We've been asked to quote a hand-held underwater scooter with two thrusters for a large watersports brand. Holiday snorkellers and sport divers will hold it in front of them and be towed. Volume is 30,000 a year. The brand reopens the price every January, so aim for $150 ex works. We're a moulding and assembly shop. Our tools take parts up to about 300 mm across, and eight people assemble on one shift, so each unit gets about half an hour.

Each thruster should give 39 N. Total power is 520 W from an 11.1 V battery (the brand already has the charger), and it should run 0.23 hours flat out. It goes to 40 m in salt water, IP68. Keep it within 520 x 260 x 170 mm and 3.2 kg. The battery must come out without tools and stay under the airlines' 160 Wh limit. Gloved hands up to 90 mm across the palm must fit. It has to stop when either hand lets go, and it mustn't start in a bag. Children's fingers must not reach the blades, to ISO 13857. Owners will suck in weed, so they should be able to clear it with a screwdriver.

It carries a 0.2 kg action camera on the usual three-prong mount: 3 mm prongs, 15 mm round end, M5 screw. The brand's own float hooks round the nose and bolts to that mount, so the scooter may sink without it, but give us somewhere to tie a 3 mm wrist cord. It will get knocked about: allow 150 N upward on a thruster, 100 N from a hand on an inlet, 50 N sideways on the camera mount and a 100 N squeeze on a control.

## Design

## What 39 N and 40 m ask for

An outlet of 38 cm² per thruster needs a jet of √(39 / (1000 × 0.0038)) = 3.2 m/s, which is ½ × 39 × 3.2 = 62 W. I assume a small propeller turns 38% of shaft power into jet, so it takes 164 W, or 0.45 N m at 3,500 rpm. Bushes and water drag add perhaps 0.05 N m.

At 40 m every dry wall carries 0.4 N/mm². That pressure decides more of the layout than the thrust does.

## Hands between the jets

With the thrusters tight against the 87 mm body, their jets would run from 56 to 140 mm off centre, where the forearms are. I put the propeller axes at ±178 mm instead. The jets then start 136 mm out, and the arms that carry the thrusters serve as the handles. They slope at 35.7°, which gives about 100 mm of grip in 81 mm of width. The grip section is 31 × 32 mm.

One-piece shells with the thruster housings would be 465 mm wide, beyond our tools. Upper and lower shells therefore end at the arms, about 260 mm across, and each pod is a separate moulding with a hollow tenon in the arm.

| Choice | Taken | Rejected, and why |
|---|---|---|
| Hull | Flooded, with a dry box and a sealed pack | Dry hull: about 200 × 80 mm of side wall would carry 6.4 kN, and the battery door would need a large seal |
| Motor | Flooded, direct drive | Sealed motor: a wearing shaft seal guards a dry winding. Geared 4:1: 0.13 N m at 14,000 rpm, but the gears need the same seal |
| Control | Both triggers run both motors | One trigger per motor: letting go of one leaves 39 N × 0.178 m = 6.9 N m twisting the wrists |
| Cells | 12 of 18650 size and 3.0 Ah, 133 Wh | Nine would give 100 Wh, and the run needs 128 with the cells' own loss. Fifteen would give 167 Wh, over the airlines' 160, and add 0.14 kg |

The price aim settles the first two rows. A flooded hull can be 2.6 mm ABS, and a flooded motor needs no housing or shaft seal.

## A motor that lives in water

The bought motor has an epoxy-sealed stator and an outer magnet ring. At 390 rpm/V it gives 0.0245 N m/A. Of the 23.4 A that 260 W draws, about 1 A goes to iron loss, leaving 0.55 N m against the 0.50 needed. At 3,500 rpm the back-EMF is 9.0 V, and the cells' own resistance takes 0.7 V, so winding, leads and bridge together may have 1.4 / 23.4 = 0.06 Ω.

The air gap is 0.4 mm. A 6.5 mm aluminium plate holds the magnet ring true against the magnets' side pull; a plastic one would creep and lose its press fits. Stator seat and bearing bore are cut in one chucking after moulding.

Running thrust pulls the rotor forward. A collar behind the rear bush takes it on about 70 mm² of flange, at 0.55 MPa and 1.5 m/s. From there it passes through the motor base, two screws and the rear guard to the pod's rear rim. The guard is 0.2 mm short of the base, so its spokes stay sprung and take up moulding tolerances.

## Fingers out, weed out

The blades start about 41 mm behind the front slots' outer face, but the smooth hub turns only some 22 mm behind it. Where children reach, ISO 13857 asks 40 mm for a slot of 7 mm and 20 mm for one under 6. The grille's two rings are therefore 2 mm thick and spaced to leave no slot wider than 5.8 mm. A fixed dome covers the front of the rotor.

To clean a thruster, the owner removes the rear guard's two screws. The duct slides forward until the inlet ring unclips and the grille comes off. The motor leads lie in a slot open to the rear, so they need no disconnecting.

## Dry box and battery

The dry box has a 3.5 mm floor over a 45.6 mm span: 0.75 × 0.4 × 45.6² / 3.5² = 51 MPa before its ribs help. That leaves ABS no margin, so the frame is PBT-GF30, which breaks at about 130. The 2.5 mm aluminium lid sees about 100 MPa by the same sum, and yields at about 275. It also carries the motor drives' heat to the water in the hull.

The pack holds three cells in series and four in parallel. Soft resin backs its walls, and two burst discs let gas out. An M5 wing screw draws the pack up against an O-ring round each contact and serves as the handle for pulling it out. A sliding cover protects it.

The battery bay leaves the hull open below, so the frame also ties the two arm roots together, with a bracket and a screw at each.

## Triggers and lock

Each trigger slides 4 mm against a spring of 0.8 N/mm, from 4 to 7 N. It moves a magnet toward a potted Hall switch set to close after about 3 mm. A slider under the right arm puts a bolt behind that trigger's stem. Squeezed, the trigger takes up about 0.6 mm of play, and then an anvil backs the bolt. As both triggers are needed, one lock is enough.

## Pieces and processes

At 30,000 a year moulds pay for themselves. Duct, motor base, grille, inlet ring and guard are the same left and right, so one tool makes 60,000 of each.

| Pieces | Material | Process, and what it asks |
|---|---|---|
| Shells, cover, pods, inlet rings, triggers, grip strips and pads | ABS | Moulded; 0.6° draft, slides for side holes |
| Frame, ducts, motor bases | PBT-GF30 | Moulded, as it takes up little water; bases then turned and reamed |
| Grilles, guards, lock knob | PA6-GF30 | Moulded; grilles and guards parted through the spokes, the knob moulded over its bolt |
| Propellers, top panel, light pipes | PC | Moulded; blades do not overlap |
| Lock slider | Acetal | Moulded with its spring leaf |
| Pack case and lid; cell holders | PC-ABS V0; PC V0 | Moulded; lid welded |
| Rotor plates; box lid | Aluminium 6061-T6 | Turned; blanked; both anodised |
| Shafts, collars | Stainless 316 | Turned; journals ground |
| Contact pins, sockets | Brass C360 | Turned, gold plated |
| Cell strips | Steel DC01 | Blanked, nickel plated |
| Two circuit boards | FR4 | Etched, reflowed |

Motors, bushes, cells, Hall switches, contact bands, seals, burst discs and screws are bought.

## Leads and assembly order

Three leads run unbroken from each stator through a strut, the tenon and the arm into a potted cup on the dry box. None has a joint in the water.

Each thruster is built into its duct and pod first. The leads are soldered to the main board in the open, then the board goes down and the cups are potted. Dry box and pods go into the upper shell on its back. Triggers and lock lie in the lower shell while the top comes down on them. Eight shell screws and two root screws close it. Changing a motor means opening hull and dry box and breaking out a potted cup, which I accept to avoid wet connectors.

## Check against the brief

| Target | Verdict |
|---|---|
| 520 × 260 × 170 mm | Met: about 465 × 230 × 152, and 481 × 230 × 158 with the longer arms |
| 3.2 kg | Met: 2.83 kg expected |
| 39 N per thruster | To be tested; only 10% torque in hand, and with the full 0.06 Ω in winding, leads and bridge the pack can't hold 3,500 rpm at 260 W below 9.0 + 0.7 + 1.4 = 11.1 V off load. The winding must be worked out for a low battery |
| 520 W at 11.1 V | Met on current: 2 × 260 W, 47 A, or 11.7 of a cell's rated 20 A. Not shown on heat: the cells lose 33 W, some 50 K in one run if none escaped, so the resin's cooling must be worked out |
| 0.23 h at full power | To be tested at 11.7 A a cell. Cells of 2.75 Ah would give 0.235 h on nominal capacity, but at that current a cell's own resistance, some 20 mΩ, takes 0.23 of its 3.7 V and would leave 0.22 h. The 3.0 Ah cells give 133 Wh and 0.24 h by the same sum, at a higher price |
| 40 m, IP68 | To be tested, above all potted cups and pack weld. Against salt, the 304 trigger springs should become 316, and aluminium under stainless screws needs a corrosion test |
| Battery out by hand, under 160 Wh | Met: wing screw, 133 Wh |
| The brand's charger | Not shown: it needs pins for the pack's two sockets and a magnet to wake them. We must ask for its drawing |
| 90 mm palm | Missed: about 100 mm along the arm's axis, but only some 85 mm for a hand square to it, between hull and pod. Each arm must reach 8 mm further out at the same slope: 85 + 8 / cos 35.7° = 95 mm, in 481 mm of overall width. That leaves 5 mm, to be tried with a gloved hand. The pods then hang 6 mm lower, and their screws and leads have to be worked out anew |
| Stops when a hand lets go | Met: either switch cuts both motors; it opens at 45 mT, and a released magnet leaves 15 |
| No start in a bag | Lock fitted; to be tested under a hard squeeze |
| Blades, ISO 13857 | To be measured on first parts: front slots of 5.8 mm at most, for which 20 mm is enough, and nominally 1.7 mm more than that to the hub once end play is taken up. Rear slots are 5.3 mm at most, 56 mm from the blades |
| Weed, screwdriver only | Met: two screws a side |
| 150 N on a thruster | Missed, and to be tested. The plain grip sees about 13 MPa; I estimate up to 40 MPa by the trigger opening and 18 mm of give. ABS yields at about that stress, so the walls there must be thicker; how much has to be worked out for the longer arms, with the room that the triggers need inside |
| 100 N on an inlet | Met for a flat hand: about 16 MPa in the spokes, of some 50 that wet PA6-GF30 holds at a weld line, and 7 MPa on the pod's ribs with the guard's 90 N added, of ABS's 40. A fingertip on one thin ring is to be tested |
| Camera mount, 50 N | Met at the bolt: 20 MPa even if one prong takes it all, half of ABS's yield. A knock lower down, on the camera itself, is to be tested |
| Camera and float fit | To be tried: 15 mm end and M5 nut as asked, but prongs 3.1 mm thick. The float's hook must be checked against its drawing, which we lack |
| 100 N on a trigger | To be tested |
| Wrist cord | Met: two 4 mm holes in the tail |
| Half an hour's assembly | To be tested; shared parts and the clipped ring help, but about 150 pieces leave 12 s each, soldering included. The steps must be timed |
| $150 | Not costed: motors, cells and boards must be priced before we quote, with second sources for each January. Flooded hull and motors, standard cells and shared parts serve it |

The weak spots are bush wear in sandy water, the flexible arms, and a scooter that sinks without its float. Bush life in sand has to be established before release.

I have yet to put the longer arms, with thicker walls by the trigger openings, and the 316 trigger springs into the model that follows. They hold up its release.

design.py (build123d, millimetres) builds the pieces and their assembly, and ends with product, the parts list, where each made piece names the folder of its shop programs. Its other words: bodies: what moves as one, the first standing still; joins: how the copies of a body hold; joints: a tree, each at 0 in the pose drawn; holds_by: the pair that keeps a setting, or hand, or load; flexible: thin and springy; stops: copies that meet at the end of a range; followers: pushed along until they touch; springs: their two ends; cables: drawn only; order: each copy with the way it comes from, and how far; show: about six seconds of the product at work; stands: false if it is held, hung or bolted down; in_place: wound, tied or threaded where it sits; limbs: a latch, tab or flap that bends as part of its piece; yearly: how many are made in a year; spec: the ratings, loads, sizes and flows of such a product; drives: what moves each axis; tools: tool points with their payload; balances: it walks, flies, swims or balances. Part 1 of 3:

FILE: design.py
"""Twin-thruster underwater scooter. x runs along the span (+x is the swimmer's left), y from nose to tail, z up."""

import math
from functools import cache

from build123d import *


# ---- Main sizes
POD_X, POD_Z = 178, 54.5  # propeller axes
SEAM_Z = 114  # upper shell on lower shell
COVER_Z, CHIN_Y = 82, -34.3  # top and front edges of the battery cover
WALL, COVER_WALL = 2.6, 2.3
DRAFT = 0.6
LEAN = math.tan(math.radians(DRAFT))
GAP, GLUE = 0.15, 0.05  # a side: between mouldings, and for glue
WEB_T = 1.3  # ribs and gussets, at their tips

# ---- Hull. PLAN: fraction of the length, fraction of the half width. Waterlines: z, half width, front y, rear y
PLAN = [(0, 0), (0.004, 0.36), (0.02, 0.65), (0.05, 0.83), (0.1, 0.94), (0.17, 0.99), (0.27, 1), (0.4, 0.997),
        (0.52, 0.982), (0.64, 0.95), (0.75, 0.9), (0.85, 0.8), (0.92, 0.66), (0.97, 0.46), (0.993, 0.23), (1, 0)]
BEAM = (SEAM_Z, 43.5, -75, 177)
TOPSIDE = (165, 39.5, -71, 172)
BELLY = [BEAM, (106, 43.1, -74.4, 176.4), (98, 42.3, -72.5, 175.3), (90, 40.8, -68.5, 173), (82, 38.5, -62.5, 169), (74, 34.8, -54, 162),
         (68, 30.7, -45, 151), (63, 25.8, -35, 135), (59, 19.8, -23, 114), (56.5, 13.5, -12, 92), (55.2, 7.5, -1, 68), (54.8, 3, 9, 47)]
# Centre line of nose and deck: y, z, crown over the panel's half width
DECK = [(-54, 50, 2.6), (-52.2, 84, 2.6), (-48.8, 103, 2.6), (-40, 125.5, 2.7), (-24, 144, 3.4), (-5, 149.5, 4), (30, 151.5, 4.3),
        (70, 152.3, 4.3), (120, 149.5, 4.3), (190, 141, 4.3)]
DECK_WALL, PANEL_T = 4.4, 1.8
PANEL_HALF = 32.5
PANEL_TAIL = [(PANEL_HALF, 60), (PANEL_HALF, 105), (26, 122), (0, 122)]  # x, y: poles of its rear corner
PANEL_CHIN = [(PANEL_HALF, 114), (PANEL_HALF, 89), (25, 83.5), (0, 83.5)]  # x, z: poles of its lower corner
# The bevel round the panel, chin to tail: a point on its inner edge, a point on its outer edge
BEVEL = [((0, -52.2, 83), (0, -50, 71.5)), ((18, -51.3, 84.5), (20, -49, 74)), ((29.5, -49, 92), (35, -46, 83)),
         ((33, -45, 107), (42.5, -39.5, 104)), ((33, -37.5, 124), (42.5, -31.5, 121.5)), ((33, -22, 141), (41.5, -17.5, 134.5)),
         ((33, -4, 145.5), (41.5, -2, 138)), ((33, 30, 147), (41.5, 30, 139.5)), ((32.8, 70, 148), (40.5, 75, 139.5)),
         ((28.5, 102, 147.6), (36, 122, 140.5)), ((18, 118, 148.4), (25, 158, 141)), ((0, 122.5, 149.2), (0, 175, 141.5))]
CREASE_R = 4
VENT_X, VENT_Y, VENT_D = 4, 131, 3  # the air leaves here, so that the hull floods over the heat plate
LIP_H, LIP_SPANS = 2, [(-26, 46), (96, 185)]
LANYARD_X, LANYARD_Z, LANYARD_D = 4.5, 100, 4  # the wrist lanyard is hitched round the bar between two holes in the tail

# ---- Arms
ARM_SLOPE, ARM_Y = 35.7, 70.5
ARM_HALF, ARM_THICK, ARM_FULLNESS = 15.5, 16, 2.6
ARM_FROM, ARM_TO, ARM_STEP = 38, 138, 5
ROOT_BLEND, POD_BLEND = (7, 1.5, 9, 4.5), (5, 9, 1, 7)  # swell fore and aft, up, down, and the length over which it fades
TAN, COS = math.tan(math.radians(ARM_SLOPE)), math.cos(math.radians(ARM_SLOPE))
TENON_END, TENON_BORE = 94, (10.7, 13.3)  # the pod's hollow tenon in the arm: x of its end; half width and half height of its bore
STRIP_X, STRIP_W = (57, 118), 11
PAD_X, ROOT_PAD_X, ROOT_PAD_W = (86, 116), (52.5, 61.5), 8  # under the right arm, on either side of the lock
UNDER_STRIP_X = (PAD_X[1] - STRIP_X[1] + STRIP_X[0], PAD_X[1])  # under the left arm lies a third grip strip
REAR_PEGS, FRONT_PEGS, PEG_L, PEG_T, PEG_H, PEG_FOOT = (55, 66, 77, 88), (77, 88), 5, 1.8, 3, 8  # on the arm's seam
STRIP_FLOOR, STRIP_TOP, STRIP_CROWN = 14.7, 16.7, 24  # from the arm's axis; radius across

# ---- Triggers and lock
TRIGGER_X, TRIGGER_HALF, TRIGGER_HIGH, TRIGGER_R = 55.6, 11.2, 12.5, 3.5
TRIGGER_FACE, COLLAR_Y, COLLAR_W = 46, 53, 2.4
COLLAR_BLEND = [(0, 1.7, 0), (1.5, 2.5, 0.6), (5, 3.5, 2.6), (12, 4.2, 9)]  # distance behind the collar's face, its width there, and its sweep along the arm
GUIDE_Y, TRIGGER_BACK, TRAVEL, TRIGGER_WALL, TRIGGER_EAR, SLIDE_GAP = 59, 61, 4, 2, 1.8, 0.25
STOP_Y, STOP_T, STOP_X, STEM_D, STEM_END = TRIGGER_BACK + TRAVEL, 2, (44, 65.5), 4, 68.5
MAGNET_X, MAGNET_D, MAGNET_H, HALL, HALL_NECK = 48.8, 4, 3, (8, 4, 9), (3.4, 2)
HALL_Y, BUTTRESS_Y = STOP_Y + STOP_T + 0.3, 76
SPRING_WIRE, SPRING_D, SPRING_COILS, SPRING_FREE = 0.6, 6.2, 8, 22
SPRING_SEAT = STOP_Y + 0.1
SPRING_FITTED = SPRING_SEAT - TRIGGER_FACE - TRIGGER_WALL
LOCK_KNOB, LOCK_W, LOCK_TRAVEL = (73.5, 79.5), 6.4, 4
LOCK_DIMPLE, DIMPLE_DEEP = (68.5, 81), 0.7  # the recess round the knob
# Lock slider, all: x, height over the arm's axis. A flange with the knob, a post at each end, the bolt, and a leaf whose nub lies over the flange's middle
LOCK_FLOOR, LOCK_TOP, LOCK_END, BOLT_X, LEAF_X, LEAF_H = -16.25, -1.5, 86.5, (69.1, 72.1), (74, 84), (-4.7, -3.3)
LOCK_BOLT, BOLT_GAP = [(BOLT_X[1], -5), (BOLT_X[1], LOCK_TOP), (63.8, LOCK_TOP), (61, 2.5), (58.7, 2.5), (56.4, -2.5), (58.2, -5)], 0.3  # its gap behind the trigger's stem
LOCK_BODY = [(66, LOCK_FLOOR), (LOCK_KNOB[0], LOCK_FLOOR), (LOCK_KNOB[0], -21), (LOCK_KNOB[1], -21), (LOCK_KNOB[1], LOCK_FLOOR), (LOCK_END, LOCK_FLOOR), (LOCK_END, LOCK_TOP),
             (LEAF_X[1], LOCK_TOP), (LEAF_X[1], -6.2), (BOLT_X[1], -14.3), (BOLT_X[1], LOCK_TOP), (BOLT_X[0], LOCK_TOP), (BOLT_X[0], -14.3), (66, -14.3)]
LOCK_LEAF = [(LEAF_X[1] + 1, LEAF_H[1]), (76.5, LEAF_H[1]), (76.2, -1.7), (75.8, -1.7), (LEAF_X[0], LEAF_H[1]), (LEAF_X[0], LEAF_H[0]), (LEAF_X[1] + 1, LEAF_H[0])]
LOCK_CORES = [(76.5, -17, 2.4), (82.3, -11.3, 4), (60, -1.4, 2)]  # x, height, diameter
RAIL_X, RAIL_H, RAIL_T = (65, 87), LOCK_TOP + 0.2, 1.8  # it holds both posts down
LOCK_CLICK = [(73.1, RAIL_H), (73.4, -2.7), (74.4, -2.7), (76, RAIL_H)]  # both flanks stand at 45 degrees to the arm
LOCK_RIB, LOCK_FENCE, LOCK_GUSSETS, EAR_HIGH = (64, 85), (73.5, 85), (67, 72), 8
ANVIL_X, ANVIL_T, ANVIL_H, ANVIL_GUSSETS = (52.4, 62), 1.6, 3, (53.6, 57.4)  # the wall behind the bolt

# ---- Camera mount: the three-prong action-camera standard, slots for 3 mm prongs, 15 round end, M5 nut to ISO 4032.
# The float, an accessory, hooks round the nose and is bolted to these prongs
MOUNT_Y, MOUNT_Z, MOUNT_R, PRONG_T, PRONG_PITCH = -42.5, 55, 7.5, 3.1, 6.4
MOUNT_ROOT, MOUNT_HOLE, NUT_BOSS, NUT_AF, NUT_H = 66, 5.2, 3.6, 8, 4.7

# ---- Screws: ISO 7049 thread-forming, A4 stainless
PILOT, CLEAR, HEAD_ROOM, BOSS_D, WELL_D = 2.3, 3.2, 6.2, 6, 9.6  # for 2.9
SMALL_PILOT, SMALL_CLEAR, SMALL_BOSS = 1.75, 2.5, 5  # for 2.2
# x, y, z of the head's seat, z of the lower boss's top, z where the upper boss's hole ends
CHIN_SCREW = (26.7, -41.3, 80.5, 84, 106)
POD_SCREW = (118, 62, 56, 58.5, 74)
ARM_SCREW = (TENON_END, ARM_Y, 70.5, 74, 92)
TAIL_SCREW = (11, 156, 109.5, 113, 136)
ROOT_SCREW, ROOT_BOSS_D, ROOT_NEST = (43.8, ARM_Y, 94.5, 97), 11, 2.8  # from under the arm's root into the frame, whose boss stands in a socket of this depth
FRAME_SCREWS = [(22, -22, 123, 126.5, 138), (14, 128, 120, 123.5, 142.5)]
# Ribs that hold the inner frame and the pack in a knock, all: y of those at its sides, x of those in the nose, their gaps, and the heights of their tips
UPPER_RIBS, LOWER_RIBS, NOSE_RIB_X = (8, 38, 100), (-14, 29, 98), 8
UPPER_RIB_GAP, LOWER_RIB_GAP, UPPER_RIB_Z, LOWER_RIB_Z, RIB_LEAD, GUSSET = 0.12, 0.25, 117, 110, (1.5, 3), 15

# ---- Battery cover
LUGS = [(32.8, 8, 9), (32.2, 50, 9), (19, 136, 3.5)]  # inner x, rear y, width of the rib under it
LUG_L, LUG_T, LUG_LIP, LUG_R, LUG_LEAD, LUG_PLAY, COVER_SLIDE = 12, 2, 1.4, 0.5, 1, 0.25, 12.5
TONGUE_HALF, TONGUE_SLIT, TONGUE_ROOT = 7, 1.2, 148  # the latch, cut free in the floor behind the bay
TOOTH_X, TOOTH_T, TOOTH_Y, TOOTH_FOOT, LATCH_DEEP, LATCH_HOLD, LATCH_LEAD = 4, 1.5, (121, 125.5), 138, 0.75, 50, 25  # the last two are the nose's flanks, in degrees
THUMB = [(-9.5, -25), (9.5, -25), (0, -7)]  # a ribbed triangle on the belly
THUMB_RIBS, THUMB_DEEP = (-22.5, -19.5, -16.5, -13.5), 0.5
DRAIN_Y, DRAIN = 95, (12, 3)  # a slot in the keel

# ---- Pod. Outlines are radius, distance from the inlet; a list is a smooth curve
POD_SKIN = [(53.8, 13.2), (54.2, 33), (53.5, 58), (51.2, 85), (47, 112)]
POD_BORE = [(44.6, 112), [(48.4, 85), (50.15, 58)], (50.8, 24.7), (51.87, 24.7), (52, 13.2)]
POD_FEET = [(21, POD_Z), (76, 53.3)]  # distance from the inlet, radius of the tip
INLET_RING = [(48.4, 0.3), (49.2, 0.3), [(52, 6.3), (53.8, 12.95)], (51.75, 12.95), (51.62, 24.4), (50.5, 24.4), (50.1, 23.7), (49.75, 7), (48.5, 7)]
BARB, BARB_W = [(49, 19.5), (49.8, 19.5), (50.65, 21.3), (50.65, 22), (49, 22)], 8  # on the duct's flange
CATCH_W, CATCH_ROOT, CATCH_SLIT = 13, 14.2, 1.2  # in the ring's skirt
GRILLE_RIM = [(47.1, 0), (48.1, 0), (48.3, 19.45), (45.75, 19.45), (45.6, 4.4), [(46.2, 1.8), (47.1, 0)]]
GRILLE_HUB = [(0, 1), [(8.5, 2.8), (15, 7.3), (19.3, 13)], (21.6, 13), (21.8, 6.8), [(23.1, 5.6), (24.35, 6.8)], (24.45, 8.3), (23.8, 25.5), (22.05, 25.5), (21.9, 15.1),
              (18.1, 15.1), [(13.7, 8.8), (8, 4.8), (0, 3.1)]]  # dome, groove, hub ring, and the skirt behind them
GRILLE_RINGS, RING_WIDER = (31.1, 38.8), 0.15  # they keep every slot under 6; so much thicker a side than the guard's
GRILLE_LINE = ((23, 8.3), (46.5, 4.3))  # the spokes' centre line
GRILLE_RIB = [(47.8, 7.05), (49.2, 7.05), (49.35, 19.45), (47.8, 19.45)]  # shut in between the ring's shoulder and the duct
SPOKES, SPOKE, BAR = 6, (1.35, 3.2), (0.85, 1.9)  # half sections, across and along the flow
SPOKE_FLARE = [(42.4, 0), (44, 0.25), (45.2, 0.8), (47.1, 1.8)]  # radius, and how much wider a side the spoke is there
KEY_W, KEY_R, KEY_END = 2.2, 49.1, 42  # on the duct
KEY_GUIDE = [((48.1, 52.3), (1.45, 2.75), 24.7), ((47.35, 48.6), (0.7, 3.5), 97)]  # radii, distances from the key's middle and from the inlet
DUCT = [(45.7, 19.5), (49.87, 19.5), (49.9, 22), (47.6, 22), (46.2, 32), (45.3, 86), (44.3, 107.4), (42, 107.4), (42.25, 86), (43.05, 86),
        (43.6, 31), [(44.3, 24.5), (45.7, 19.5)]]
# Eight ribs in the pod, on whose front ends the duct's flange sits
SHOULDER = [(47.85, DUCT[2][1]), (49.82, DUCT[2][1]), (49.86, 24.7), (52.3, 24.7), (48.6, 97), (47.05, 97)]
SHOULDER_T, SHOULDER_ANGLES = 1.7, (35, 55)
GUARD_Z, GUARD_FOOT = 112, 92.2
GUARD_RIM = [(42.1, 108), (44.3, 108), (44.4, GUARD_Z), (46.9, GUARD_Z), [(46.3, 114.5), (45, 117)], (43.3, 117), (42, GUARD_Z)]
GUARD_CONE = [(0, 119), [(10, 118.2), (18.5, 115.8), (23.4, GUARD_Z)], (23.2, GUARD_FOOT), (21.1, GUARD_FOOT), (20.85, 110.8), [(17.5, 113.6), (9.7, 116), (0, 116.8)]]
GUARD_RINGS, GUARD_SCREW_R, GUARD_SEAT = (29.5, 36), 12, 95.5
FINGER, FINGER_HALF, LEAD_SLOT = (42.4, 44), 1.1, 3.2  # the guard's finger shuts the duct's slot behind the leads

# ---- Thruster, all
BASE_BORE, BASE_FRONT, BASE_REAR, BASE_WEB, BASE_END = 7, 39.6, 74, 72.5, 92
SEAT_D, SEAT_END, SEAT_LEAD, KEYWAY = 11.96, 65.5, 0.4, (5.2, 2)  # the stator's seat; its keyway's floor and width
SEAT = [(SEAT_D / 2 - SEAT_LEAD, BASE_FRONT), (SEAT_D / 2, BASE_FRONT + SEAT_LEAD), (SEAT_D / 2, SEAT_END)]
BASE = [(0, BASE_FRONT), *SEAT, (7.3, SEAT_END), (7.4, 69.5), (21.6, 69.5), (21.7, 67.5), (23.3, 67.5), (23.4, 72),
        (23.2, BASE_END), (21, BASE_END), (20.8, BASE_WEB), (6.1, BASE_WEB), (6, BASE_REAR), (0, BASE_REAR)]
STRUT_Z, STRUT_END, STRUT_SEAT = 72, 86, 45.2
STRUT_NOSE, STRUT, WIRE_STRUT = 4.2, (2.25, 0.7), (2.6, 2.35)  # half thickness at the thickest line and at the tail
FOOT = [(41.3, 69), (43.13, 69), (43.15, STRUT_Z), (42.98, STRUT_END), (41.4, STRUT_END), (41.2, STRUT_Z)]
FOOT_HALF, PILOT_END = 4.3, 80.5
PHASE_Y, PHASE_D, HALL_LEAD_D = (76.4, 78.6, 80.8), 2.1, 2
OUTLET_R, OUTLET, OUTLET_END, PHASE_PITCH = 13.6, (9.4, 5.4), 70, 2.2  # the block of epoxy from which the stator's leads come
STATOR_L, STATOR_R, STATOR_BORE, TEETH, POLES = 25, 17.5, 12, 9, 12
STATOR_Z = SEAT_END - STATOR_L
RING_Z, RING_L, RING_R, RING_BORE, AIR_GAP = 33, 35, 21, 39.4, 0.4
PLATE_Z, PLATE_SPIGOT, PLATE_END, PLATE_BOSS, PROP_SCREW_R = 30.5, 37, 38.5, 10, 13
RING_PRESS, SHAFT_PRESS, RING_LEAD, FLUSH_R, FLUSH_D = 0.05, 0.02, 0.4, 12, 5  # the two press fits are on the diameter
SPIGOT_R = (RING_BORE + RING_PRESS) / 2
SHAFT_D, SHAFT_RUN, SHAFT_Z, SHAFT_END, SHAFT_GROOVE = 5, 4.97, 27, 83.5, (4.4, 34.5, 35.5)  # the groove's diameter and its two ends
COLLAR_Z, COLLAR_L, COLLAR_D, FLAT_DEEP, FLAT_W, SET_SCREW_ANGLE = 75.2, 7, 12, 0.4, 5, 45
BLADES, BLADE_Z, PITCH, BLADE_ROOT = 4, 52, 60, 22.4  # the blades lie 41 behind the grille's slots, and the hub 22; for slots under 6, ISO 13857 asks 20 for children
PROP_SEAT = 27.5
PROP_HUB = [(2.6, PROP_SEAT), (22.6, PROP_SEAT), (23.4, PROP_SEAT + 0.8), (23.7, BLADE_Z), (23.3, 66), (21.55, 66), (21.1, PLATE_Z), (2.6, PLATE_Z)]
BLADE = [(-30, 40.5, 1, 1), (-22, 42.1, 2.5, 1.6), (-11, 42.3, 3.4, 2), (0, 42.3, 3.6, 2.1), (11, 42.3, 3.2, 1.9), (22, 42.1, 2.2, 1.5), (30, 40.5, 1, 1)]  # angle, tip radius, root and tip thickness

# ---- Battery pack, all. Its pieces have their origin under the pack's middle
PACK_Y, PACK_Z, LID_Z, ROOF_Z = 44.5, 70.9, 116.5, 120
PACK_HALF, PACK_LONG, PACK_WALL, PACK_R = 30.6, 75, 2.5, 11.7
WELD_RIDGE, TUBE_RIDGE = (0.6, 0.4), 3.9  # the energy director's base and height; its radius on the tube
FILL_Y, FILL_D, PAPER_T, PAPER_FROM = 62, 4, 0.4, 7
DAM, DAM_T, DAM_GAP = (24.6, 67.3), 1.2, 0.2  # the wall under the lid that keeps the resin on the board: half sizes inside, thickness, gap over the board
BARE_END, CHANNEL_HALF = 4, 13.5  # so much of each cell's end stays free of resin, and so much of the floor: a gas channel on each side of the middle cell
BURST_Y, BURST_D, BURST_T, BURST_DEEP, BURST_HOLE, BURST_HOLES, BURST_PITCH = 38.4, 34, 0.3, 0.4, 3, 4, 4.5  # a burst disc under each cell block, and the holes behind it
CELL_D, CELL_L, CELL_PITCH, CELL_ROWS, CELL_FROM = 18.4, 65, 18.7, (82.7, 102.3), 5.9
SPACER_L, SPACER_AT, CELL_SEAT = 12, (16, 56.7), 18.62  # the seat takes the largest 18650 cell of IEC 61960
STAY_D, STAY_BORE, STAY_REACH, STAY_HOLE = 7, 4, 15.9, 7.4  # the holders' tubes; their reach from the holder's middle, and the link strip's hole for one
TAB_T, TAB_W, TAB_TOP, BUS_W, BUS_H, BUS_R = 0.3, 8, 114.5, 11, 29, 0.6
BMS_Z, BMS_HALF, BMS_LONG, BMS_R, BOARD_T, TUBE_HOLE = 112, 26, 72.4, 2, 1.6, 11
CONTACT_X, CONTACT_D, SOCKET_D, SOCKET_MOUTH, SOCKET_Z, PIN_Z, PIN_TOP = (-13.5, 17), 4, 6.4, 4.5, 106, 111, 134.8
BAND_D, BAND_Z, BAND_T, BAND_WAIST, BAND_LEAVES = 4.8, (111.8, 118.6), 0.15, 3.7, 12
SEAL_BORE, SEAL_CORD, SEAL_DEEP, SEAL_GROOVE, SEAL_PINCH = 10.4, 2, 1.55, 2.5, 1.8  # the O-ring 10 x 2 is stretched 4%, and pinched by three nibs
KNOB_SEAT, KNOB_HIGH, KNOB_D, KNOB_CROWN, BOLT_L, BOLT_SPARE, TUBE_D, TUBE_BORE = 67, 9, 13.6, 0.2, 60, 2.8, 9.8, 5.6
BOLT_WAIST, BOLT_THREAD, INSERT_D, INSERT_L = 3.8, 8, 6, 7  # the bolt is a captive screw to DIN 7964

# ---- Inner frame with the dry box, all
FLOOR_Z, SKIRT_Z, BOX_TOP = 123.5, 94, 136
BAY_HALF, BAY_LONG = PACK_HALF + 1, PACK_LONG + 1
FRAME_HALF, FRAME_LONG = BAY_HALF + 2.5, BAY_LONG + 1.7
BAY_DRAINS, BAY_DRAIN_D = [(s * 29.5, y) for s in (1, -1) for y in (13, 47, 110)], 3
WAKE, WAKE_D = (4.5, 0.5), 6  # the magnet that switches the pack on
BOX_Y, BOX_HALF, BOX_LONG, BOX_R, BOX_WALL = 53, 27, 68.5, 8, 4.2
LID_CORD, GROOVE_W, GROOVE_DEEP = 1.5, 2, 1.15
HEAT_T, HEAT_R = 2.5, 5
HEAT_OUTLINE = [(24, -16), (33.2, -9), (33.2, 104), (24, 122)]
HEAT_SCREWS = [(s * 29.3, y) for s in (1, -1) for y in (-4, 30, 64, 99)]
BOARD_Z, BOARD_HALF, BOARD_LONG, BOARD_R = 132.4, 22, 63, 4
BOARD_SCREWS = [(s * 19, y) for s in (1, -1) for y in (-5.5, 57, 111.5)]
FLOOR_RIBS = (12, 28, 66, 97)
BRACKET_Z, BRACKET_T, BRACKET_LEAN, BRACKET_LEAD = ROOT_SCREW[3] + ROOT_NEST + 0.2, 5, 3, 0.6  # the bracket at each arm's root; its sides lean by this angle
KNEE_Y, KNEE_T, KNEE_X, KNEE_TOP, CHEEK_Y = 67, 3.4, (43.2, 41.8), 135, (72.6, 76.5)
PORT_Y, PORT_Z, PORT, PORT_WALL, PORT_FLOOR, PORT_END, LEAD_PITCH = 77.9, 126.8, (15, 6), 2, 25.3, 34, 3.4  # the cups in which the leads are potted
HALL_LEAD_Y, *PORT_LEADS = (PORT_Y + (k - 1.5) * LEAD_PITCH for k in range(4))
PHASE_PAD_X, PHASE_PAD_Y, PHASE_HOLE = 11, (71, 79, 87), 2
HALL_PAD_X, HALL_PAD_Y, HALL_HOLE = (15.6, 17.6, 19.6), 51.2, 0.8
GAP_PAD, GAP_PAD_SLOT = (43, 30, 2.5), (5, 22)
LAMP_X, LAMP_Y, LAMP_HOLE = (-10.5, -3.5, 3.5, 10.5), -5.5, 1.8  # the lamps are reverse-mounted, and shine up through these holes in the board
PIPE_D, PIPE_FLANGE, PIPE_TOP, PIPE_WINDOW = 3, (5.2, 1.2), 146.7, 7  # the window in the deck leaves the pipes 2 mm all round


# ================================================================ Helpers
def arm_z(x):
    """Height of the arm's axis, which is also the seam."""
    return SEAM_Z - (abs(x) - BEAM[1]) * TAN


def outline(run, plane=Plane.XZ):
    """A face through corners; a list among them is a smooth curve from the corner before it."""
    place = lambda p: plane.from_local_coords(tuple(p))
    here, edges = place(run[0]), []
    for item in [*run[1:], run[0]]:
        spots = [place(p) for p in (item if isinstance(item, list) else [item])]
        if (spots[-1] - here).length > 1e-6:
            edges.append(Edge.make_spline([here, *spots]) if len(spots) > 1 else Edge.make_line(here, spots[0]))
        here = spots[-1]
    return Face(Wire(edges))


def rounded(corners, radius, plane=Plane.XY):
    face = outline(corners, plane)
    return face.fillet_2d(radius, face.vertices())


def oblong(half_x, half_y, radius, at):
    return rounded([(-half_x, -half_y), (half_x, -half_y), (half_x, half_y), (-half_x, half_y)], radius, Plane(at))


def block(x0, x1, y0, y1, z0, z1):
    return Solid.make_box(abs(x1 - x0), abs(y1 - y0), abs(z1 - z0), Plane((min(x0, x1), min(y0, y1), min(z0, z1))))


def post(x, y, z0, z1, d, grow=1):
    """A round post or core pin, d across at z0, that grows (1) or narrows (-1) by its draft toward z1."""
    end = d / 2 + grow * abs(z1 - z0) * LEAN
    return Solid.make_cone(d / 2, end, abs(z1 - z0), Plane((x, y, z0), z_dir=(0, 0, z1 - z0)))


def rib(x0, x1, y0, y1, tip, root):
    """A rib that has these sizes at its tip and grows by its draft toward the root."""
    g = abs(root - tip) * LEAN
    (x0, x1), (y0, y1) = sorted((x0, x1)), sorted((y0, y1))
    return Solid.make_loft([Wire.make_polygon([(x0 - e, y0 - e, z), (x1 + e, y0 - e, z), (x1 + e, y1 + e, z), (x0 - e, y1 + e, z)]) for e, z in ((0, tip), (g, root))], ruled=True)


def cross_web(corners, y, tip, root, thick=WEB_T):
    """A rib across the hull; its corners are x, z."""
    return Solid.extrude(outline(corners, Plane.XZ.offset(-y - 3)), (0, -6, 0)) & rib(-99, 99, y - thick / 2, y + thick / 2, tip, root)


def long_web(corners, x, tip, root, thick=WEB_T):
    """A rib along the hull; its corners are y, z."""
    return Solid.extrude(outline(corners, Plane.YZ.offset(x - 3)), (6, 0, 0)) & rib(x - thick / 2, x + thick / 2, -99, 199, tip, root)


def rod(start, way, d, length):
    return Solid.make_cylinder(d / 2, length, Plane(start, z_dir=way))


def both(solid):
    return [solid, solid.mirror(Plane.YZ)]


def around(solid, count, first=0):
    return [solid.rotate(Axis.Z, first + 360 * k / count) for k in range(count)]


def along_arm(points, y0, y1, side=1):
    """A prism from y0 to y1 whose corners are x and the height over the arm's axis."""
    return Solid.extrude(outline([(side * x, arm_z(x) + h) for x, h in points], Plane.XZ.offset(-y0)), (0, y1 - y0, 0))


def closed_curve(points, pace):
    """A closed spline; curves of the same pace loft without a twist."""
    run = [0]
    for a, b in zip(pace, pace[1:] + pace[:1]):
        run.append(run[-1] + math.dist(a, b))
    return Wire([Edge.make_spline([Vector(*p) for p in points], periodic=True, parameters=run)])


# ================================================================ The skin. t is the depth under it
def waterline(z, half, front, rear, t=0):
    ring = PLAN + [(f, -w) for f, w in PLAN[-2:0:-1]]
    return closed_curve([((half - t) * w, front + t + f * (rear - front - 2 * t), z) for f, w in ring], [(BEAM[1] * w, (BEAM[3] - BEAM[2]) * f) for f, w in ring])


@cache
def belly(t=0):
    _, half, front, rear = BEAM
    deep, keel = SEAM_Z - BELLY[-1][0], (BELLY[-1][2] + BELLY[-1][3]) / 2
    return Solid.make_loft([waterline(SEAM_Z - (SEAM_Z - z) * (1 - t / deep), b * (1 - t / half), f + t * (keel - f) / (keel - front), r - t * (r - keel) / (rear - keel)) for z, b, f, r in BELLY])


def topside(t=0):
    foot = (SEAM_Z - bool(t), *BEAM[1:])
    return Solid.make_loft([waterline(*[a + (b - a) * k / 5 for a, b in zip(foot, TOPSIDE)], t) for k in range(6)])


@cache
def deck(t=0):
    """All that lies behind the nose and under the deck."""
    line = Edge.make_spline([Vector(0, y, z) for y, z, _ in DECK])
    run = [line.param_at_point((0, y, z)) for y, z, _ in DECK]
    sections = []
    for x in range(-52, 53, 13):
        points = [Vector(x, y, z) + (line % u).cross(Vector(1, 0, 0)) * (t + crown * (x / PANEL_HALF) ** 2) for (y, z, crown), u in zip(DECK, run)]
        corner = Vector(x, 230, 0)
        sections.append(Wire([Edge.make_spline(points, parameters=run), Edge.make_line(points[-1], corner), Edge.make_line(corner, points[0])]))
    return Solid.make_loft(sections)


def panel_zone(gap=0):
    """The panel's outline, in plan and from the front."""
    half = PANEL_HALF + gap
    tail, chin = [(x * half / PANEL_HALF, y + gap) for x, y in PANEL_TAIL], [(x * half / PANEL_HALF, z - gap) for x, z in PANEL_CHIN]
    with BuildPart() as zone:
        for plane, curve, far, amount, mode in ((Plane.XY.offset(70), tail, -70, 100, Mode.ADD), (Plane.XZ.offset(80), chin, 180, -220, Mode.INTERSECT)):
            with BuildSketch(plane):
                with BuildLine():
                    Polyline(curve[0], (half, far), (-half, far), (-half, curve[0][1]))
                    Bezier(*curve)
                    Bezier(*[(-x, v) for x, v in curve])
                make_face()
            extrude(amount=amount, mode=mode)
    return zone.part


def bevelled(solid, t=0):
    """The solid with the bevel cut off it."""
    rows = [(Vector(a), Vector(b)) for a, b in BEVEL] + [(Vector(-a[0], *a[1:]), Vector(-b[0], *b[1:])) for a, b in BEVEL[-2:0:-1]]
    inner, outer = [], []
    for k, (a, b) in enumerate(rows):
        out = (b - a).normalized()
        down = (sum(rows[(k + 1) % len(rows)], Vector()) - sum(rows[k - 1], Vector())).cross(out).normalized() * t
        inner.append(a + down - out * 4)
        outer.append(b + down + out * 5)
    pace = [tuple(a + b) for a, b in rows]
    band = Face.make_surface_from_curves(closed_curve(inner, pace).edge(), closed_curve(outer, pace).edge())
    return max(solid.split(band, keep=Keep.ALL), key=lambda s: s.volume)


@cache
def hull():
    """The body's skin, with the recess for the panel."""
    with BuildPart() as skin:
        add([topside(), belly()])
        add(panel_zone(GAP) - deck(PANEL_T + GLUE), mode=Mode.SUBTRACT)
        add(bevelled(skin.part), mode=Mode.REPLACE)
        fillet([e for e in skin.edges() if max(abs(v.X) for v in e.vertices()) > TOPSIDE[1] and abs((e @ 0.5).Z - SEAM_Z) > 1], CREASE_R)
    return skin.part


def arm_section(x, half, high, lift=0):
    """A rounded square, upright, round the arm's axis."""
    turns = [(math.sin(k * math.pi / 10), math.cos(k * math.pi / 10)) for k in range(20)]
    ring = [(c / (r := (abs(c) ** ARM_FULLNESS + abs(s) ** ARM_FULLNESS) ** (1 / ARM_FULLNESS)), s / r) for c, s in turns]
    return closed_curve([(x, ARM_Y + c * half, arm_z(x) + lift + s * high) for c, s in ring], ring)


@cache
def arm(t=0):
    """The left arm, with its blends into hull and pod."""
    sections = []
    for x in range(ARM_FROM - (ARM_STEP if t else 0), ARM_TO + 1, ARM_STEP):
        at_root, at_pod = math.exp(-max(x - ARM_FROM, 0) / ROOT_BLEND[3]) * (0.5 if t else 1), math.exp((x - ARM_TO) / POD_BLEND[3])
        wide, up, down = (a * at_root + b * at_pod for a, b in zip(ROOT_BLEND[:3], POD_BLEND))
        sections.append(arm_section(x, ARM_HALF - t + wide, (ARM_THICK - t) / COS + (up + down) / 2, (up - down) / 2))
    return Solid.make_loft(sections)


def under_seam(y0=-90, lift=0):
    edge = [(x, arm_z(x) + lift) for x in (-190, -BEAM[1], BEAM[1], 190)]
    return Solid.extrude(outline([*edge, (190, -60), (-190, -60)], Plane.XZ.offset(-y0)), (0, 260 - y0, 0))


def cover_zone(t=0):
    """The battery cover's part of the belly."""
    return Solid.extrude(outline([(CHIN_Y - t, COVER_Z + t), (CHIN_Y - t - 0.7, 40), (200, 40), (200, COVER_Z + t)], Plane.YZ.offset(-60)), (120, 0, 0))


def saddle(gap=2 * GLUE):
    """The room that the left pod takes at the arm's end."""
    skin = [(r + gap, y) for r, y in POD_SKIN]
    return Solid.revolve(outline([skin[0], skin[1:], (0, skin[-1][1]), (0, skin[0][1])], Plane.XY), 360, Axis.Y).translate((POD_X, 0, POD_Z))


def trigger_face(y, grow=0):
    half, high = TRIGGER_HALF + grow, TRIGGER_HIGH + grow / COS
    corners = [(TRIGGER_X + u * half, arm_z(TRIGGER_X) - u * half * TAN + v * high) for u, v in ((-1, -1), (1, -1), (1, 1), (-1, 1))]
    return rounded(corners, max(TRIGGER_R + grow, 1), Plane.XZ.offset(-y))


def trigger_section(y, grow, inboard=0, outboard=0):
    """The trigger's outline, grown. Its sides lean in from the seam, for draft."""
    x0, x1, high = TRIGGER_X - TRIGGER_HALF - grow - inboard, TRIGGER_X + TRIGGER_HALF + grow + outboard, TRIGGER_HIGH + grow / COS
    lean = high * LEAN
    face = outline([(x, arm_z(x) + h) for x, h in ((x0, -high), (x1, -high), (x1 + lean, 0), (x1, high), (x0, high), (x0 - lean, 0))], Plane.XZ.offset(-y))
    return face.fillet_2d(TRIGGER_R + grow, [v for v in face.vertices() if abs(v.Z - arm_z(v.X)) > 1])


def drafted_ends(solid, y0, y1):
    ends = outline([(y + way * abs(h) * LEAN, arm_z(30) + h) for y, way, heights in ((y0, 1, (-30, 0, 30)), (y1, -1, (30, 0, -30))) for h in heights], Plane.YZ.offset(30))
    return solid & Solid.extrude(ends, (60, 0, -60 * TAN))


def trigger_prism(y0, y1, grow):
    return drafted_ends(Solid.extrude(trigger_section(y0, grow), (0, y1 - y0, 0)), y0, y1)


@cache
def trigger_collar():
    """The swelling round the trigger, which blends into the arm and runs into the hull."""
    sections = [trigger_section(COLLAR_Y + behind, wide, 10 - wide, sweep_).outer_wire() for behind, wide, sweep_ in COLLAR_BLEND]
    return drafted_ends(Solid.make_loft(sections), COLLAR_Y, STOP_Y)


def trigger_guide(tip, root):
    """The wall behind the collar, against which the trigger's ears rest."""
    return rib(TRIGGER_X - TRIGGER_HALF - COLLAR_W - 1, TRIGGER_X + TRIGGER_HALF + COLLAR_W, COLLAR_Y - 3, GUIDE_Y - 0.26, tip, root)


def strip_zone(span, up, gap=0, lift=0, wide=STRIP_W):
    """All over (up = 1) or under (-1) the floor of a grip strip's recess."""
    with BuildPart() as zone:
        with BuildSketch(Plane((sum(span) / 2, ARM_Y, 0))):
            SlotOverall(span[1] - span[0] + 2 * gap, wide + 2 * gap)
        extrude(amount=150)
        floor = up * (STRIP_FLOOR + lift) / COS
        add(along_arm([(50, floor), (125, floor), (125, floor + up * 8), (50, floor + up * 8)], 50, 90), mode=Mode.INTERSECT)
    return zone.part


def lip(t0, t1, z0, z1):
    """The band between two depths under the skin that locates the shells on each other."""
    with BuildPart() as band:
        add(Solid.make_loft([waterline(z0, *BEAM[1:], t0), waterline(z1, *BEAM[1:], t0 + 0.2)], ruled=True))
        add(Solid.make_loft([waterline(z0, *BEAM[1:], t1), waterline(z1, *BEAM[1:], t1 - 0.05)], ruled=True), mode=Mode.SUBTRACT)
        ends = [-90, *[y for span in LIP_SPANS for y in span]]
        add([block(-50, 50, a, b - (z0 < SEAM_Z) * GAP * 2, 100, 130) for a, b in zip(ends[::2], ends[1::2])], mode=Mode.SUBTRACT)
    return band.part


def seam_pegs(gap=0):
    """They stand on each arm's lower half and enter its upper half, so that the two bend as one tube."""
    pegs = []
    for way, places in ((1, REAR_PEGS), (-1, FRONT_PEGS)):
        middle = ARM_Y + way * (ARM_HALF - WALL / 2)
        for x in places:
            band = along_arm([(x - PEG_L, -PEG_FOOT), (x + PEG_L, -PEG_FOOT), (x + PEG_L, PEG_H + 2 * gap), (x - PEG_L, PEG_H + 2 * gap)], ARM_Y - ARM_HALF, ARM_Y + ARM_HALF)
            pegs.append(band & rib(x - PEG_L / 2 - gap, x + PEG_L / 2 + gap, middle - way * (PEG_T + gap), middle + way * (gap - 0.1), arm_z(x - PEG_L) + PEG_H, arm_z(x + PEG_L) - PEG_FOOT))
    return [peg for left in pegs for peg in both(left)]


# ================================================================ Shells
def upper_room(t, roof, lift=0):
    """All that lies inside and under the upper shell."""
    with BuildPart() as room:
        add(topside(t))
        add(deck(roof + 0.1), mode=Mode.INTERSECT)
        add(bevelled(room.part, t), mode=Mode.REPLACE)
        add(deck(roof) & block(-48, 48, -70, 20, 52, SEAM_Z + lift))
        add(under_seam(10, lift))
        add(both(arm(t)))
    return room.part


def upper_bosses():
    """x, y, the boss's lower end, and the end of its hole."""
    return [(x, y, top, end) for x, y, _, top, end in (*lower_screws(), *FRAME_SCREWS)]


def lock_rail():
    """It hangs in the right arm, holds the lock down, and carries the ridge over which the lock's leaf clicks."""
    x0, x1 = RAIL_X
    side = along_arm([(x0 - 1, RAIL_H), *LOCK_CLICK, (x1 + 1, RAIL_H), (x1 + 1, 18), (x0 - 1, 18)], ARM_Y - 5, ARM_Y + 5, -1)
    return side & rib(-x0, -x1, ARM_Y - RAIL_T / 2, ARM_Y + RAIL_T / 2, 80, 120)


def upper_cradle():
    """The left half of the gussets that tie the frame's bosses to deck, sides and nose, and of the ribs round the frame's floor. The middle stays open, for the air to leave."""
    (fx, fy, _, front, _), (rx, ry, _, rear, _) = FRAME_SCREWS
    (slope, lead), top, wall, nose = RIB_LEAD, 152, 45, -46
    edge = lambda size, z: size + UPPER_RIB_GAP + (FLOOR_Z - z) * LEAN
    face = lambda size, z: [(edge(size, z), z), (edge(size, UPPER_RIB_Z + lead), UPPER_RIB_Z + lead), (edge(size, UPPER_RIB_Z) + slope, UPPER_RIB_Z)]
    side = lambda z: [*face(FRAME_HALF, z), (wall, UPPER_RIB_Z), (wall, top)]
    fore = lambda z: [*[(PACK_Y - u, v) for u, v in face(FRAME_LONG, z)], (nose, UPPER_RIB_Z), (nose, top)]
    gusset = lambda at, way, z: [(at + way * GUSSET, top), (at + way * GUSSET, z + GUSSET), (at + way * 2, z)]
    across = [*[(y, side(top)) for y in UPPER_RIBS], (fy, [*gusset(fx, -1, front + 1), *side(front + 1)]), (ry, [(rx - 7, top), (rx - 2, rear + 1), (wall, rear + 1), (wall, top)])]
    along = [(NOSE_RIB_X, fore(top)), (fx, [(fy, top), (fy, front + 1), *fore(front + 1)]), (rx, [*gusset(ry, 1, rear + 1), (ry, rear + 1), (ry, top)])]
    return [*[cross_web(corners, y, UPPER_RIB_Z, top) for y, corners in across], *[long_web(corners, x, UPPER_RIB_Z, top) for x, corners in along]]


def stem_keeper():
    """It closes the notch in which the trigger's stem runs."""
    return rib(TRIGGER_X - STEM_D / 2, TRIGGER_X + STEM_D / 2, STOP_Y + 0.45, STOP_Y + STOP_T - 0.15, arm_z(TRIGGER_X) + STEM_D / 2 + SLIDE_GAP, 128)


def make_upper_shell():
    """Deck, nose frame and the tops of both arms."""
    cx, cy, _, foot, end = CHIN_SCREW
    tab = HALL_Y + HALL[1] + 0.12
    with BuildPart() as room:
        add(upper_room(WALL, DECK_WALL))
        add(both(trigger_guide(94, 140) - under_seam()), mode=Mode.SUBTRACT)
        add(lock_rail(), mode=Mode.SUBTRACT)
        add([b for x, y, z, top in upper_bosses() for b in both(post(x, y, z, top + 12, BOSS_D))], mode=Mode.SUBTRACT)
        add(both(rib(cx - 1.5, cx + 1.5, cy - 6, cy, foot, end)), mode=Mode.SUBTRACT)
        add([web for left in (*upper_cradle(), stem_keeper()) for web in both(left)], mode=Mode.SUBTRACT)
        add(both(rib(MAGNET_X - 2, MAGNET_X + HALL[0] / 2 - 0.2, tab, tab + 1.3, arm_z(MAGNET_X) - HALL[2] / 2, 136)), mode=Mode.SUBTRACT)  # carries the Hall switch
    with BuildPart() as shell:
        add(hull())
        add(both(arm()))
        add(both(trigger_collar()))
        add(room.part, mode=Mode.SUBTRACT)
        add(both(saddle()), mode=Mode.SUBTRACT)
        add(both(trigger_prism(TRIGGER_FACE - 2, STOP_Y + 0.3, SLIDE_GAP)), mode=Mode.SUBTRACT)
        add(both(strip_zone(STRIP_X, 1, GAP)), mode=Mode.SUBTRACT)
        add(lip(WALL / 2 - GAP, WALL + 1, SEAM_Z - 1, SEAM_Z + LIP_H + GAP), mode=Mode.SUBTRACT)
        add(seam_pegs(GAP), mode=Mode.SUBTRACT)
        add([h for x, y, z, top in upper_bosses() for h in both(post(x, y, z, top, PILOT, -1))], mode=Mode.SUBTRACT)
        add(both(rod((VENT_X, VENT_Y, BOX_TOP), (0, 0, 1), VENT_D, 20)), mode=Mode.SUBTRACT)
        with BuildSketch(Plane((0, LAMP_Y, BOX_TOP))):
            SlotCenterToCenter(LAMP_X[-1] - LAMP_X[0], PIPE_WINDOW)
        extrude(amount=20, mode=Mode.SUBTRACT)
    return shell.part


def lower_room(t):
    with BuildPart() as room:
        add(belly(t))
        add(cover_zone(t), mode=Mode.SUBTRACT)
        add(both(arm(t)))
    return room.part


def lower_screws():
    return [CHIN_SCREW, POD_SCREW, ARM_SCREW, TAIL_SCREW]


def nut_pocket():
    """The hole for the camera's thumbscrew, and the seat of its nut."""
    face = -PRONG_PITCH - PRONG_T / 2 - NUT_BOSS
    with BuildPart() as pocket:
        with BuildSketch(Plane((face - 1, MOUNT_Y, MOUNT_Z), x_dir=(0, 1, 0), z_dir=(1, 0, 0))):
            RegularPolygon(NUT_AF / 2 + GLUE, 6, major_radius=False)
        extrude(amount=NUT_H + 1.5)
        add(Solid.make_cone(MOUNT_HOLE / 2 + 0.2, MOUNT_HOLE / 2 - 0.02, -face + PRONG_PITCH + PRONG_T, Plane((face, MOUNT_Y, MOUNT_Z), z_dir=(1, 0, 0))))
    return pocket.part


def camera_mount():
    with BuildPart() as mount:
        with BuildSketch(Plane.YZ):
            with BuildLine():
                low = ThreePointArc((MOUNT_Y - MOUNT_R, MOUNT_Z), (MOUNT_Y, MOUNT_Z - MOUNT_R), (MOUNT_Y + MOUNT_R, MOUNT_Z))
                Polyline(low @ 1, (MOUNT_Y + MOUNT_R + 0.15, MOUNT_ROOT - 0.5), (MOUNT_Y + 4, MOUNT_ROOT + 1), (MOUNT_Y - 4, MOUNT_ROOT + 6),
                         (MOUNT_Y - 6.8, MOUNT_ROOT + 6), (MOUNT_Y - 6.8, MOUNT_ROOT + 3.2), (MOUNT_Y - MOUNT_R - 0.15, MOUNT_ROOT + 2), low @ 0)
            make_face()
        extrude(amount=12, both=True)
        edge = [(s * PRONG_PITCH + u * (PRONG_T / 2 + (z - MOUNT_Z) * LEAN), z) for s in (-1, 0, 1) for u, z in ((-1, MOUNT_ROOT), (-1, 45), (1, 45), (1, MOUNT_ROOT))]
        extrude(outline([(edge[0][0] - 0.1, MOUNT_ROOT + 10), *edge[1:-1], (edge[-1][0] + 0.1, MOUNT_ROOT + 10)]), 70, dir=(0, -1, 0), mode=Mode.INTERSECT)
        add(Solid.make_cone(6.6, 5.8, NUT_BOSS + 1, Plane((1 - PRONG_PITCH - PRONG_T / 2, MOUNT_Y, MOUNT_Z), z_dir=(-1, 0, 0))))
    return mount.part


def trigger_stop():
    """The wall that seats the spring and stops the trigger, with two buttresses."""
    x0, x1 = STOP_X
    notch = STEM_D / 2 + SLIDE_GAP
    with BuildPart() as wall:
        add(rib(x0, x1, STOP_Y + 0.32, STOP_Y + STOP_T - 0.15, 122, 70))
        add(along_arm([(x0 - 2, -30), (x1 + 2, -30), (x1 + 2, 7), (x0 - 2, 7)], STOP_Y - 1, STOP_Y + STOP_T + 1), mode=Mode.INTERSECT)
        add([rod((TRIGGER_X, STOP_Y - 1, arm_z(TRIGGER_X)), (0, 1, 0), 2 * notch, 5), rib(TRIGGER_X - notch, TRIGGER_X + notch, STOP_Y - 1, STOP_Y + 4, arm_z(TRIGGER_X), 130)], mode=Mode.SUBTRACT)
        add(rib(MAGNET_X - 0.7, MAGNET_X + 0.7, STOP_Y + 1, BUTTRESS_Y, arm_z(MAGNET_X) - HALL[2] / 2 - 0.4, 80))
        add(rib(59.5, 60.9, STOP_Y + 1, BUTTRESS_Y, arm_z(60) - 6.1, 75))
    return wall.part


def lock_guides():
    """A wall on each side of the lock, and an anvil behind its bolt, which takes the finger's force on a locked trigger. The gussets stay under the motor's leads."""
    front, back = (ARM_Y + s * (LOCK_W / 2 + SLIDE_GAP + 0.32) for s in (-1, 1))
    anvil = ARM_Y + LOCK_W / 2 + SLIDE_GAP + 0.1
    with BuildPart() as walls:
        add([rib(x - 0.6, x + 0.6, back + 0.7, ARM_Y + ARM_HALF, 98, 60) & under_seam(lift=-6.5) for x in LOCK_GUSSETS])
        add([rib(*span, y, y + way * 1.3, 97, 60) & under_seam(lift=-4) for span, y, way in ((LOCK_RIB, back, 1), (LOCK_FENCE, front, -1))])
        add([rib(x - 0.7, x + 0.7, anvil + 0.7, ARM_Y + ARM_HALF, 110, 75) & under_seam(lift=-0.5) for x in ANVIL_GUSSETS])
        add(rib(*ANVIL_X, anvil, anvil + ANVIL_T, 112, 75) & under_seam(lift=ANVIL_H))
    return walls.part


def lower_cradle():
    """The left half of the ribs beside and behind the frame's skirt, level with the pack's centre of mass."""
    (slope, lead), foot, wall = RIB_LEAD, COVER_Z, 45
    edge = lambda size, z: size + LOWER_RIB_GAP - (FLOOR_Z - z) * LEAN
    face = lambda size, far: [(edge(size, foot), foot), (edge(size, LOWER_RIB_Z - lead), LOWER_RIB_Z - lead), (edge(size, LOWER_RIB_Z) + slope, LOWER_RIB_Z), (far, LOWER_RIB_Z), (far, foot)]
    return [*[cross_web(face(FRAME_HALF, wall), y, LOWER_RIB_Z, foot) for y in LOWER_RIBS], long_web(face(PACK_Y + FRAME_LONG, TAIL_SCREW[1]), TAIL_SCREW[0], LOWER_RIB_Z, foot)]


def lug_slots():
    """The left half of the notches in the bay's rim: each lug enters by the wide part and slides forward over the ledge."""
    low, high = COVER_Z - 1, COVER_Z + WALL + 0.3
    return [block(x - (3 if x > BAY_HALF else LUG_PLAY), x + wide + LUG_PLAY, y0, y + COVER_SLIDE + 0.5, low, high)
            for x, y, _ in LUGS for wide, y0 in ((LUG_T, y - LUG_L - 0.4), (LUG_T + LUG_LIP, y + 0.1))]


def latch_nose():
    """Under the tongue. Its steep flank stands behind the cover's teeth."""
    rim, tip = COVER_Z - GAP, COVER_Z - GAP - LATCH_DEEP
    run = lambda z, angle: (z - tip) / math.tan(math.radians(angle))
    y = TOOTH_Y[1] + GLUE + run(rim, LATCH_HOLD)
    corners = [(y - run(COVER_Z, LATCH_HOLD), COVER_Z), (y, tip), (y + 0.6, tip), (y + 0.6 + run(COVER_Z, LATCH_LEAD), COVER_Z)]
    return Solid.extrude(outline(corners, Plane.YZ.offset(1 - TONGUE_HALF)), (2 * TONGUE_HALF - 2, 0, 0))


def lanyard_holes():
    return both(rod((LANYARD_X, BEAM[3] - 10, LANYARD_Z), (0, 1, 0), LANYARD_D, 40))

def bay_rib():
    """It stiffens the front corners of the battery bay."""
    top, end = SKIRT_Z - 1, LUGS[0][1] - LUG_L - 4
    with BuildPart() as wall:
        extrude(oblong(BAY_HALF + 2.6, BAY_LONG + 2.6, 5.6, (0, PACK_Y, top)), top - COVER_Z - 1, dir=(0, 0, -1), taper=-1)
        extrude(oblong(BAY_HALF + 0.6, BAY_LONG + 0.6, 3.6, (0, PACK_Y, top)), top - COVER_Z - 1, dir=(0, 0, -1), taper=1, mode=Mode.SUBTRACT)
        extrude(outline([(-24, top), (end, COVER_Z + WALL), (end, COVER_Z), (200, COVER_Z), (200, top)], Plane.YZ), 50, both=True, mode=Mode.SUBTRACT)
    return wall.part


def make_lower_shell():
    """Sides, chin with the camera mount, rim of the battery bay, and the bottoms of both arms."""
    root_x, root_y, _, nest = ROOT_SCREW
    lock_back = ARM_Y + LOCK_W / 2 + SLIDE_GAP
    lock_slot = [(LOCK_KNOB[0] - LOCK_TRAVEL * COS, -25), (LOCK_KNOB[1], -25), (LOCK_KNOB[1], -12), (LOCK_KNOB[0] - LOCK_TRAVEL * COS, -12)]
    with BuildPart() as room:
        add(lower_room(WALL))
        add(both(trigger_guide(116, 70)), mode=Mode.SUBTRACT)
        add([b for x, y, _, top, _ in lower_screws() for b in both(post(x, y, top, top - 35, WELL_D))], mode=Mode.SUBTRACT)
        add(both(post(root_x, root_y, nest + ROOT_NEST, COVER_Z, ROOT_BOSS_D)), mode=Mode.SUBTRACT)
        add([web for left in lower_cradle() for web in both(left)], mode=Mode.SUBTRACT)
    with BuildPart() as shell:
        add(hull())
        add(cover_zone(), mode=Mode.SUBTRACT)
        add(camera_mount())
        add(deck(DECK_WALL + 2 * GLUE).fuse(block(-13, 13, -55, -30, 40, MOUNT_ROOT + 3.4)), mode=Mode.INTERSECT)
        add(both(arm()))
        add(both(trigger_collar()))
        add(under_seam(), mode=Mode.INTERSECT)
        add(room.part, mode=Mode.SUBTRACT)
        add(both(saddle()), mode=Mode.SUBTRACT)
        add(both(trigger_prism(TRIGGER_FACE - 2, STOP_Y + 0.3, SLIDE_GAP)), mode=Mode.SUBTRACT)
        add(both(trigger_stop() & arm(WALL / 2)))
        add([wall.mirror(Plane.YZ) for wall in (lock_guides() & arm(WALL / 2)).solids()])
        add(along_arm(lock_slot, ARM_Y - LOCK_W / 2 - SLIDE_GAP, lock_back, -1), mode=Mode.SUBTRACT)
        right = (strip_zone(PAD_X, -1, GAP), strip_zone(ROOT_PAD_X, -1, GAP, wide=ROOT_PAD_W), strip_zone(LOCK_DIMPLE, -1, -1, ARM_THICK - DIMPLE_DEEP - STRIP_FLOOR))
        add([strip_zone(UNDER_STRIP_X, -1, GAP), *[recess.mirror(Plane.YZ) for recess in right]], mode=Mode.SUBTRACT)
        add(lip(WALL / 2, WALL, SEAM_Z, SEAM_Z + LIP_H))
        add(seam_pegs())
        add(bay_rib())
        extrude(oblong(BAY_HALF, BAY_LONG, 3, (0, PACK_Y, COVER_Z - 1)), WALL + 4, mode=Mode.SUBTRACT)
        add([slot for left in lug_slots() for slot in both(left)], mode=Mode.SUBTRACT)
        with BuildSketch(Plane((0, TONGUE_ROOT, COVER_Z - 1))):
            with GridLocations(2 * TONGUE_HALF + TONGUE_SLIT, 0, 2, 1):
                RectangleRounded(TONGUE_SLIT, TONGUE_ROOT - PACK_Y - BAY_LONG + 2, TONGUE_SLIT / 2 - 0.1, align=(Align.CENTER, Align.MAX))
        extrude(amount=WALL + 2, mode=Mode.SUBTRACT)
        add(latch_nose())
        add(both(post(root_x, root_y, nest, nest + ROOT_NEST, BOSS_D + 2 * GAP)), mode=Mode.SUBTRACT)
        add([h for x, y, seat, top, *_ in (*lower_screws(), ROOT_SCREW) for h in both(post(x, y, seat, seat - 30, HEAD_ROOM).fuse(rod((x, y, seat), (0, 0, 1), CLEAR, top - seat + 1)))], mode=Mode.SUBTRACT)
        add([nut_pocket(), *lanyard_holes()], mode=Mode.SUBTRACT)
    return shell.part


def lug(x, y):
    """A wall that stands on the cover along its whole length, with a lip over the bay's ledge, radii in both corners and a lead-in all round its top."""
    rim, over = COVER_Z - GAP, COVER_Z + WALL + 2 * GLUE
    foot, top, neck, tip, front = rim - 0.5, over + LUG_T, x + LUG_T, x + LUG_T + LUG_LIP, y - LUG_L
    section = outline([(x, foot), (x, rim), (x + 0.06, top - LUG_LEAD / 2), (x + LUG_LEAD / 2, top), (tip - LUG_LEAD, top), (tip, top - LUG_LEAD), (tip, over), (neck, over), (neck, rim),
                       (neck + LUG_R + 0.1, rim), (neck + LUG_R + 0.1, foot)], Plane.XZ.offset(-front))
    side = [(front, foot), (front, rim), (front + 0.06, top - LUG_LEAD), (front + LUG_LEAD, top), (y - LUG_LEAD, top), (y - 0.06, top - LUG_LEAD), (y, rim), (y, foot)]
    with BuildPart() as hook:
        extrude(section.fillet_2d(LUG_R, [v for v in section.vertices() if abs(v.X - neck) < 0.01]), LUG_L, dir=(0, 1, 0))
        extrude(outline(side, Plane.YZ.offset(x - 1)), 6, dir=(1, 0, 0), mode=Mode.INTERSECT)
        extrude(outline([(front, over), (front + 2, over), (front, over + 0.5)], Plane.YZ.offset(neck)), 3, dir=(1, 0, 0), mode=Mode.SUBTRACT)
    return hook.part


def cover_teeth():
    """Two ribs and the web between them, which end level with the rim and so are out of harm's way."""
    (front, back), rim, foot = TOOTH_Y, COVER_Z - GAP, 55
    clear = LATCH_DEEP + 0.5
    corners = [(front - (rim - foot) * LEAN, foot), (front, rim), (back, rim), (back + clear / math.tan(math.radians(LATCH_HOLD)), rim - clear), (TOOTH_FOOT, foot)]
    return [*both(long_web(corners, TOOTH_X, rim, foot, TOOTH_T)), rib(-TOOTH_X, TOOTH_X, front + 1, front + 1 + WEB_T, rim - clear, foot)]


def make_battery_cover():
    """It hangs on six lugs, and slides forward until its teeth have passed the nose of the lower shell's tongue. Opening takes about 25 N; the flow pulls with 2 N."""
    tail_x, tail_y, _ = LUGS[-1]
    with BuildPart() as thumb:
        extrude(rounded(THUMB, 1.5, Plane.XY.offset(50)), 20, dir=(0, 0, 1))
        add([block(-(w := (THUMB[2][1] - y) * 0.5 - 1.6), w, y - 0.6, y + 0.6, 45, 75) for y in THUMB_RIBS], mode=Mode.SUBTRACT)
        add(belly(THUMB_DEEP), mode=Mode.SUBTRACT)
    with BuildPart() as room:
        add(belly(COVER_WALL))
        add([r for x, y, w in LUGS for r in both(rib(x, x + w, y - LUG_L, y, COVER_Z + 1, 55))], mode=Mode.SUBTRACT)
        add(both(rib(tail_x + 1, BAY_HALF + 4, tail_y - (LUG_L + WEB_T) / 2, tail_y - (LUG_L - WEB_T) / 2, COVER_Z + 1, 55)), mode=Mode.SUBTRACT)
        add(cover_teeth(), mode=Mode.SUBTRACT)
    with BuildPart() as cover:
        add(belly())
        add(cover_zone(-GAP), mode=Mode.INTERSECT)
        add([room.part, thumb.part], mode=Mode.SUBTRACT)
        with BuildSketch(Plane((0, DRAIN_Y, 50))):
            SlotOverall(*DRAIN, rotation=90)
        extrude(amount=15, mode=Mode.SUBTRACT)
        add([hook for x, y, _ in LUGS for hook in both(lug(x, y))])
    return cover.part


def make_top_panel():
    with BuildPart() as panel:
        add(panel_zone())
        add(deck(), mode=Mode.INTERSECT)
        add(deck(PANEL_T), mode=Mode.SUBTRACT)
    return panel.part


def strip(span, up, wide=STRIP_W):
    axis = Vector(COS, 0, -TAN * COS)
    with BuildPart() as pad:
        add(strip_zone(span, up, lift=GLUE, wide=wide))
        add(rod(Vector(BEAM[1], ARM_Y, SEAM_Z + up * (STRIP_TOP - STRIP_CROWN) / COS) - axis * 30, axis, 2 * STRIP_CROWN, 180), mode=Mode.INTERSECT)
    return pad.part


def make_grip_strip():
    return strip(STRIP_X, 1)


def make_finger_pad():
    """It hides a screw under the arm."""
    return strip(PAD_X, -1)


def make_root_pad():
    return strip(ROOT_PAD_X, -1, ROOT_PAD_W)
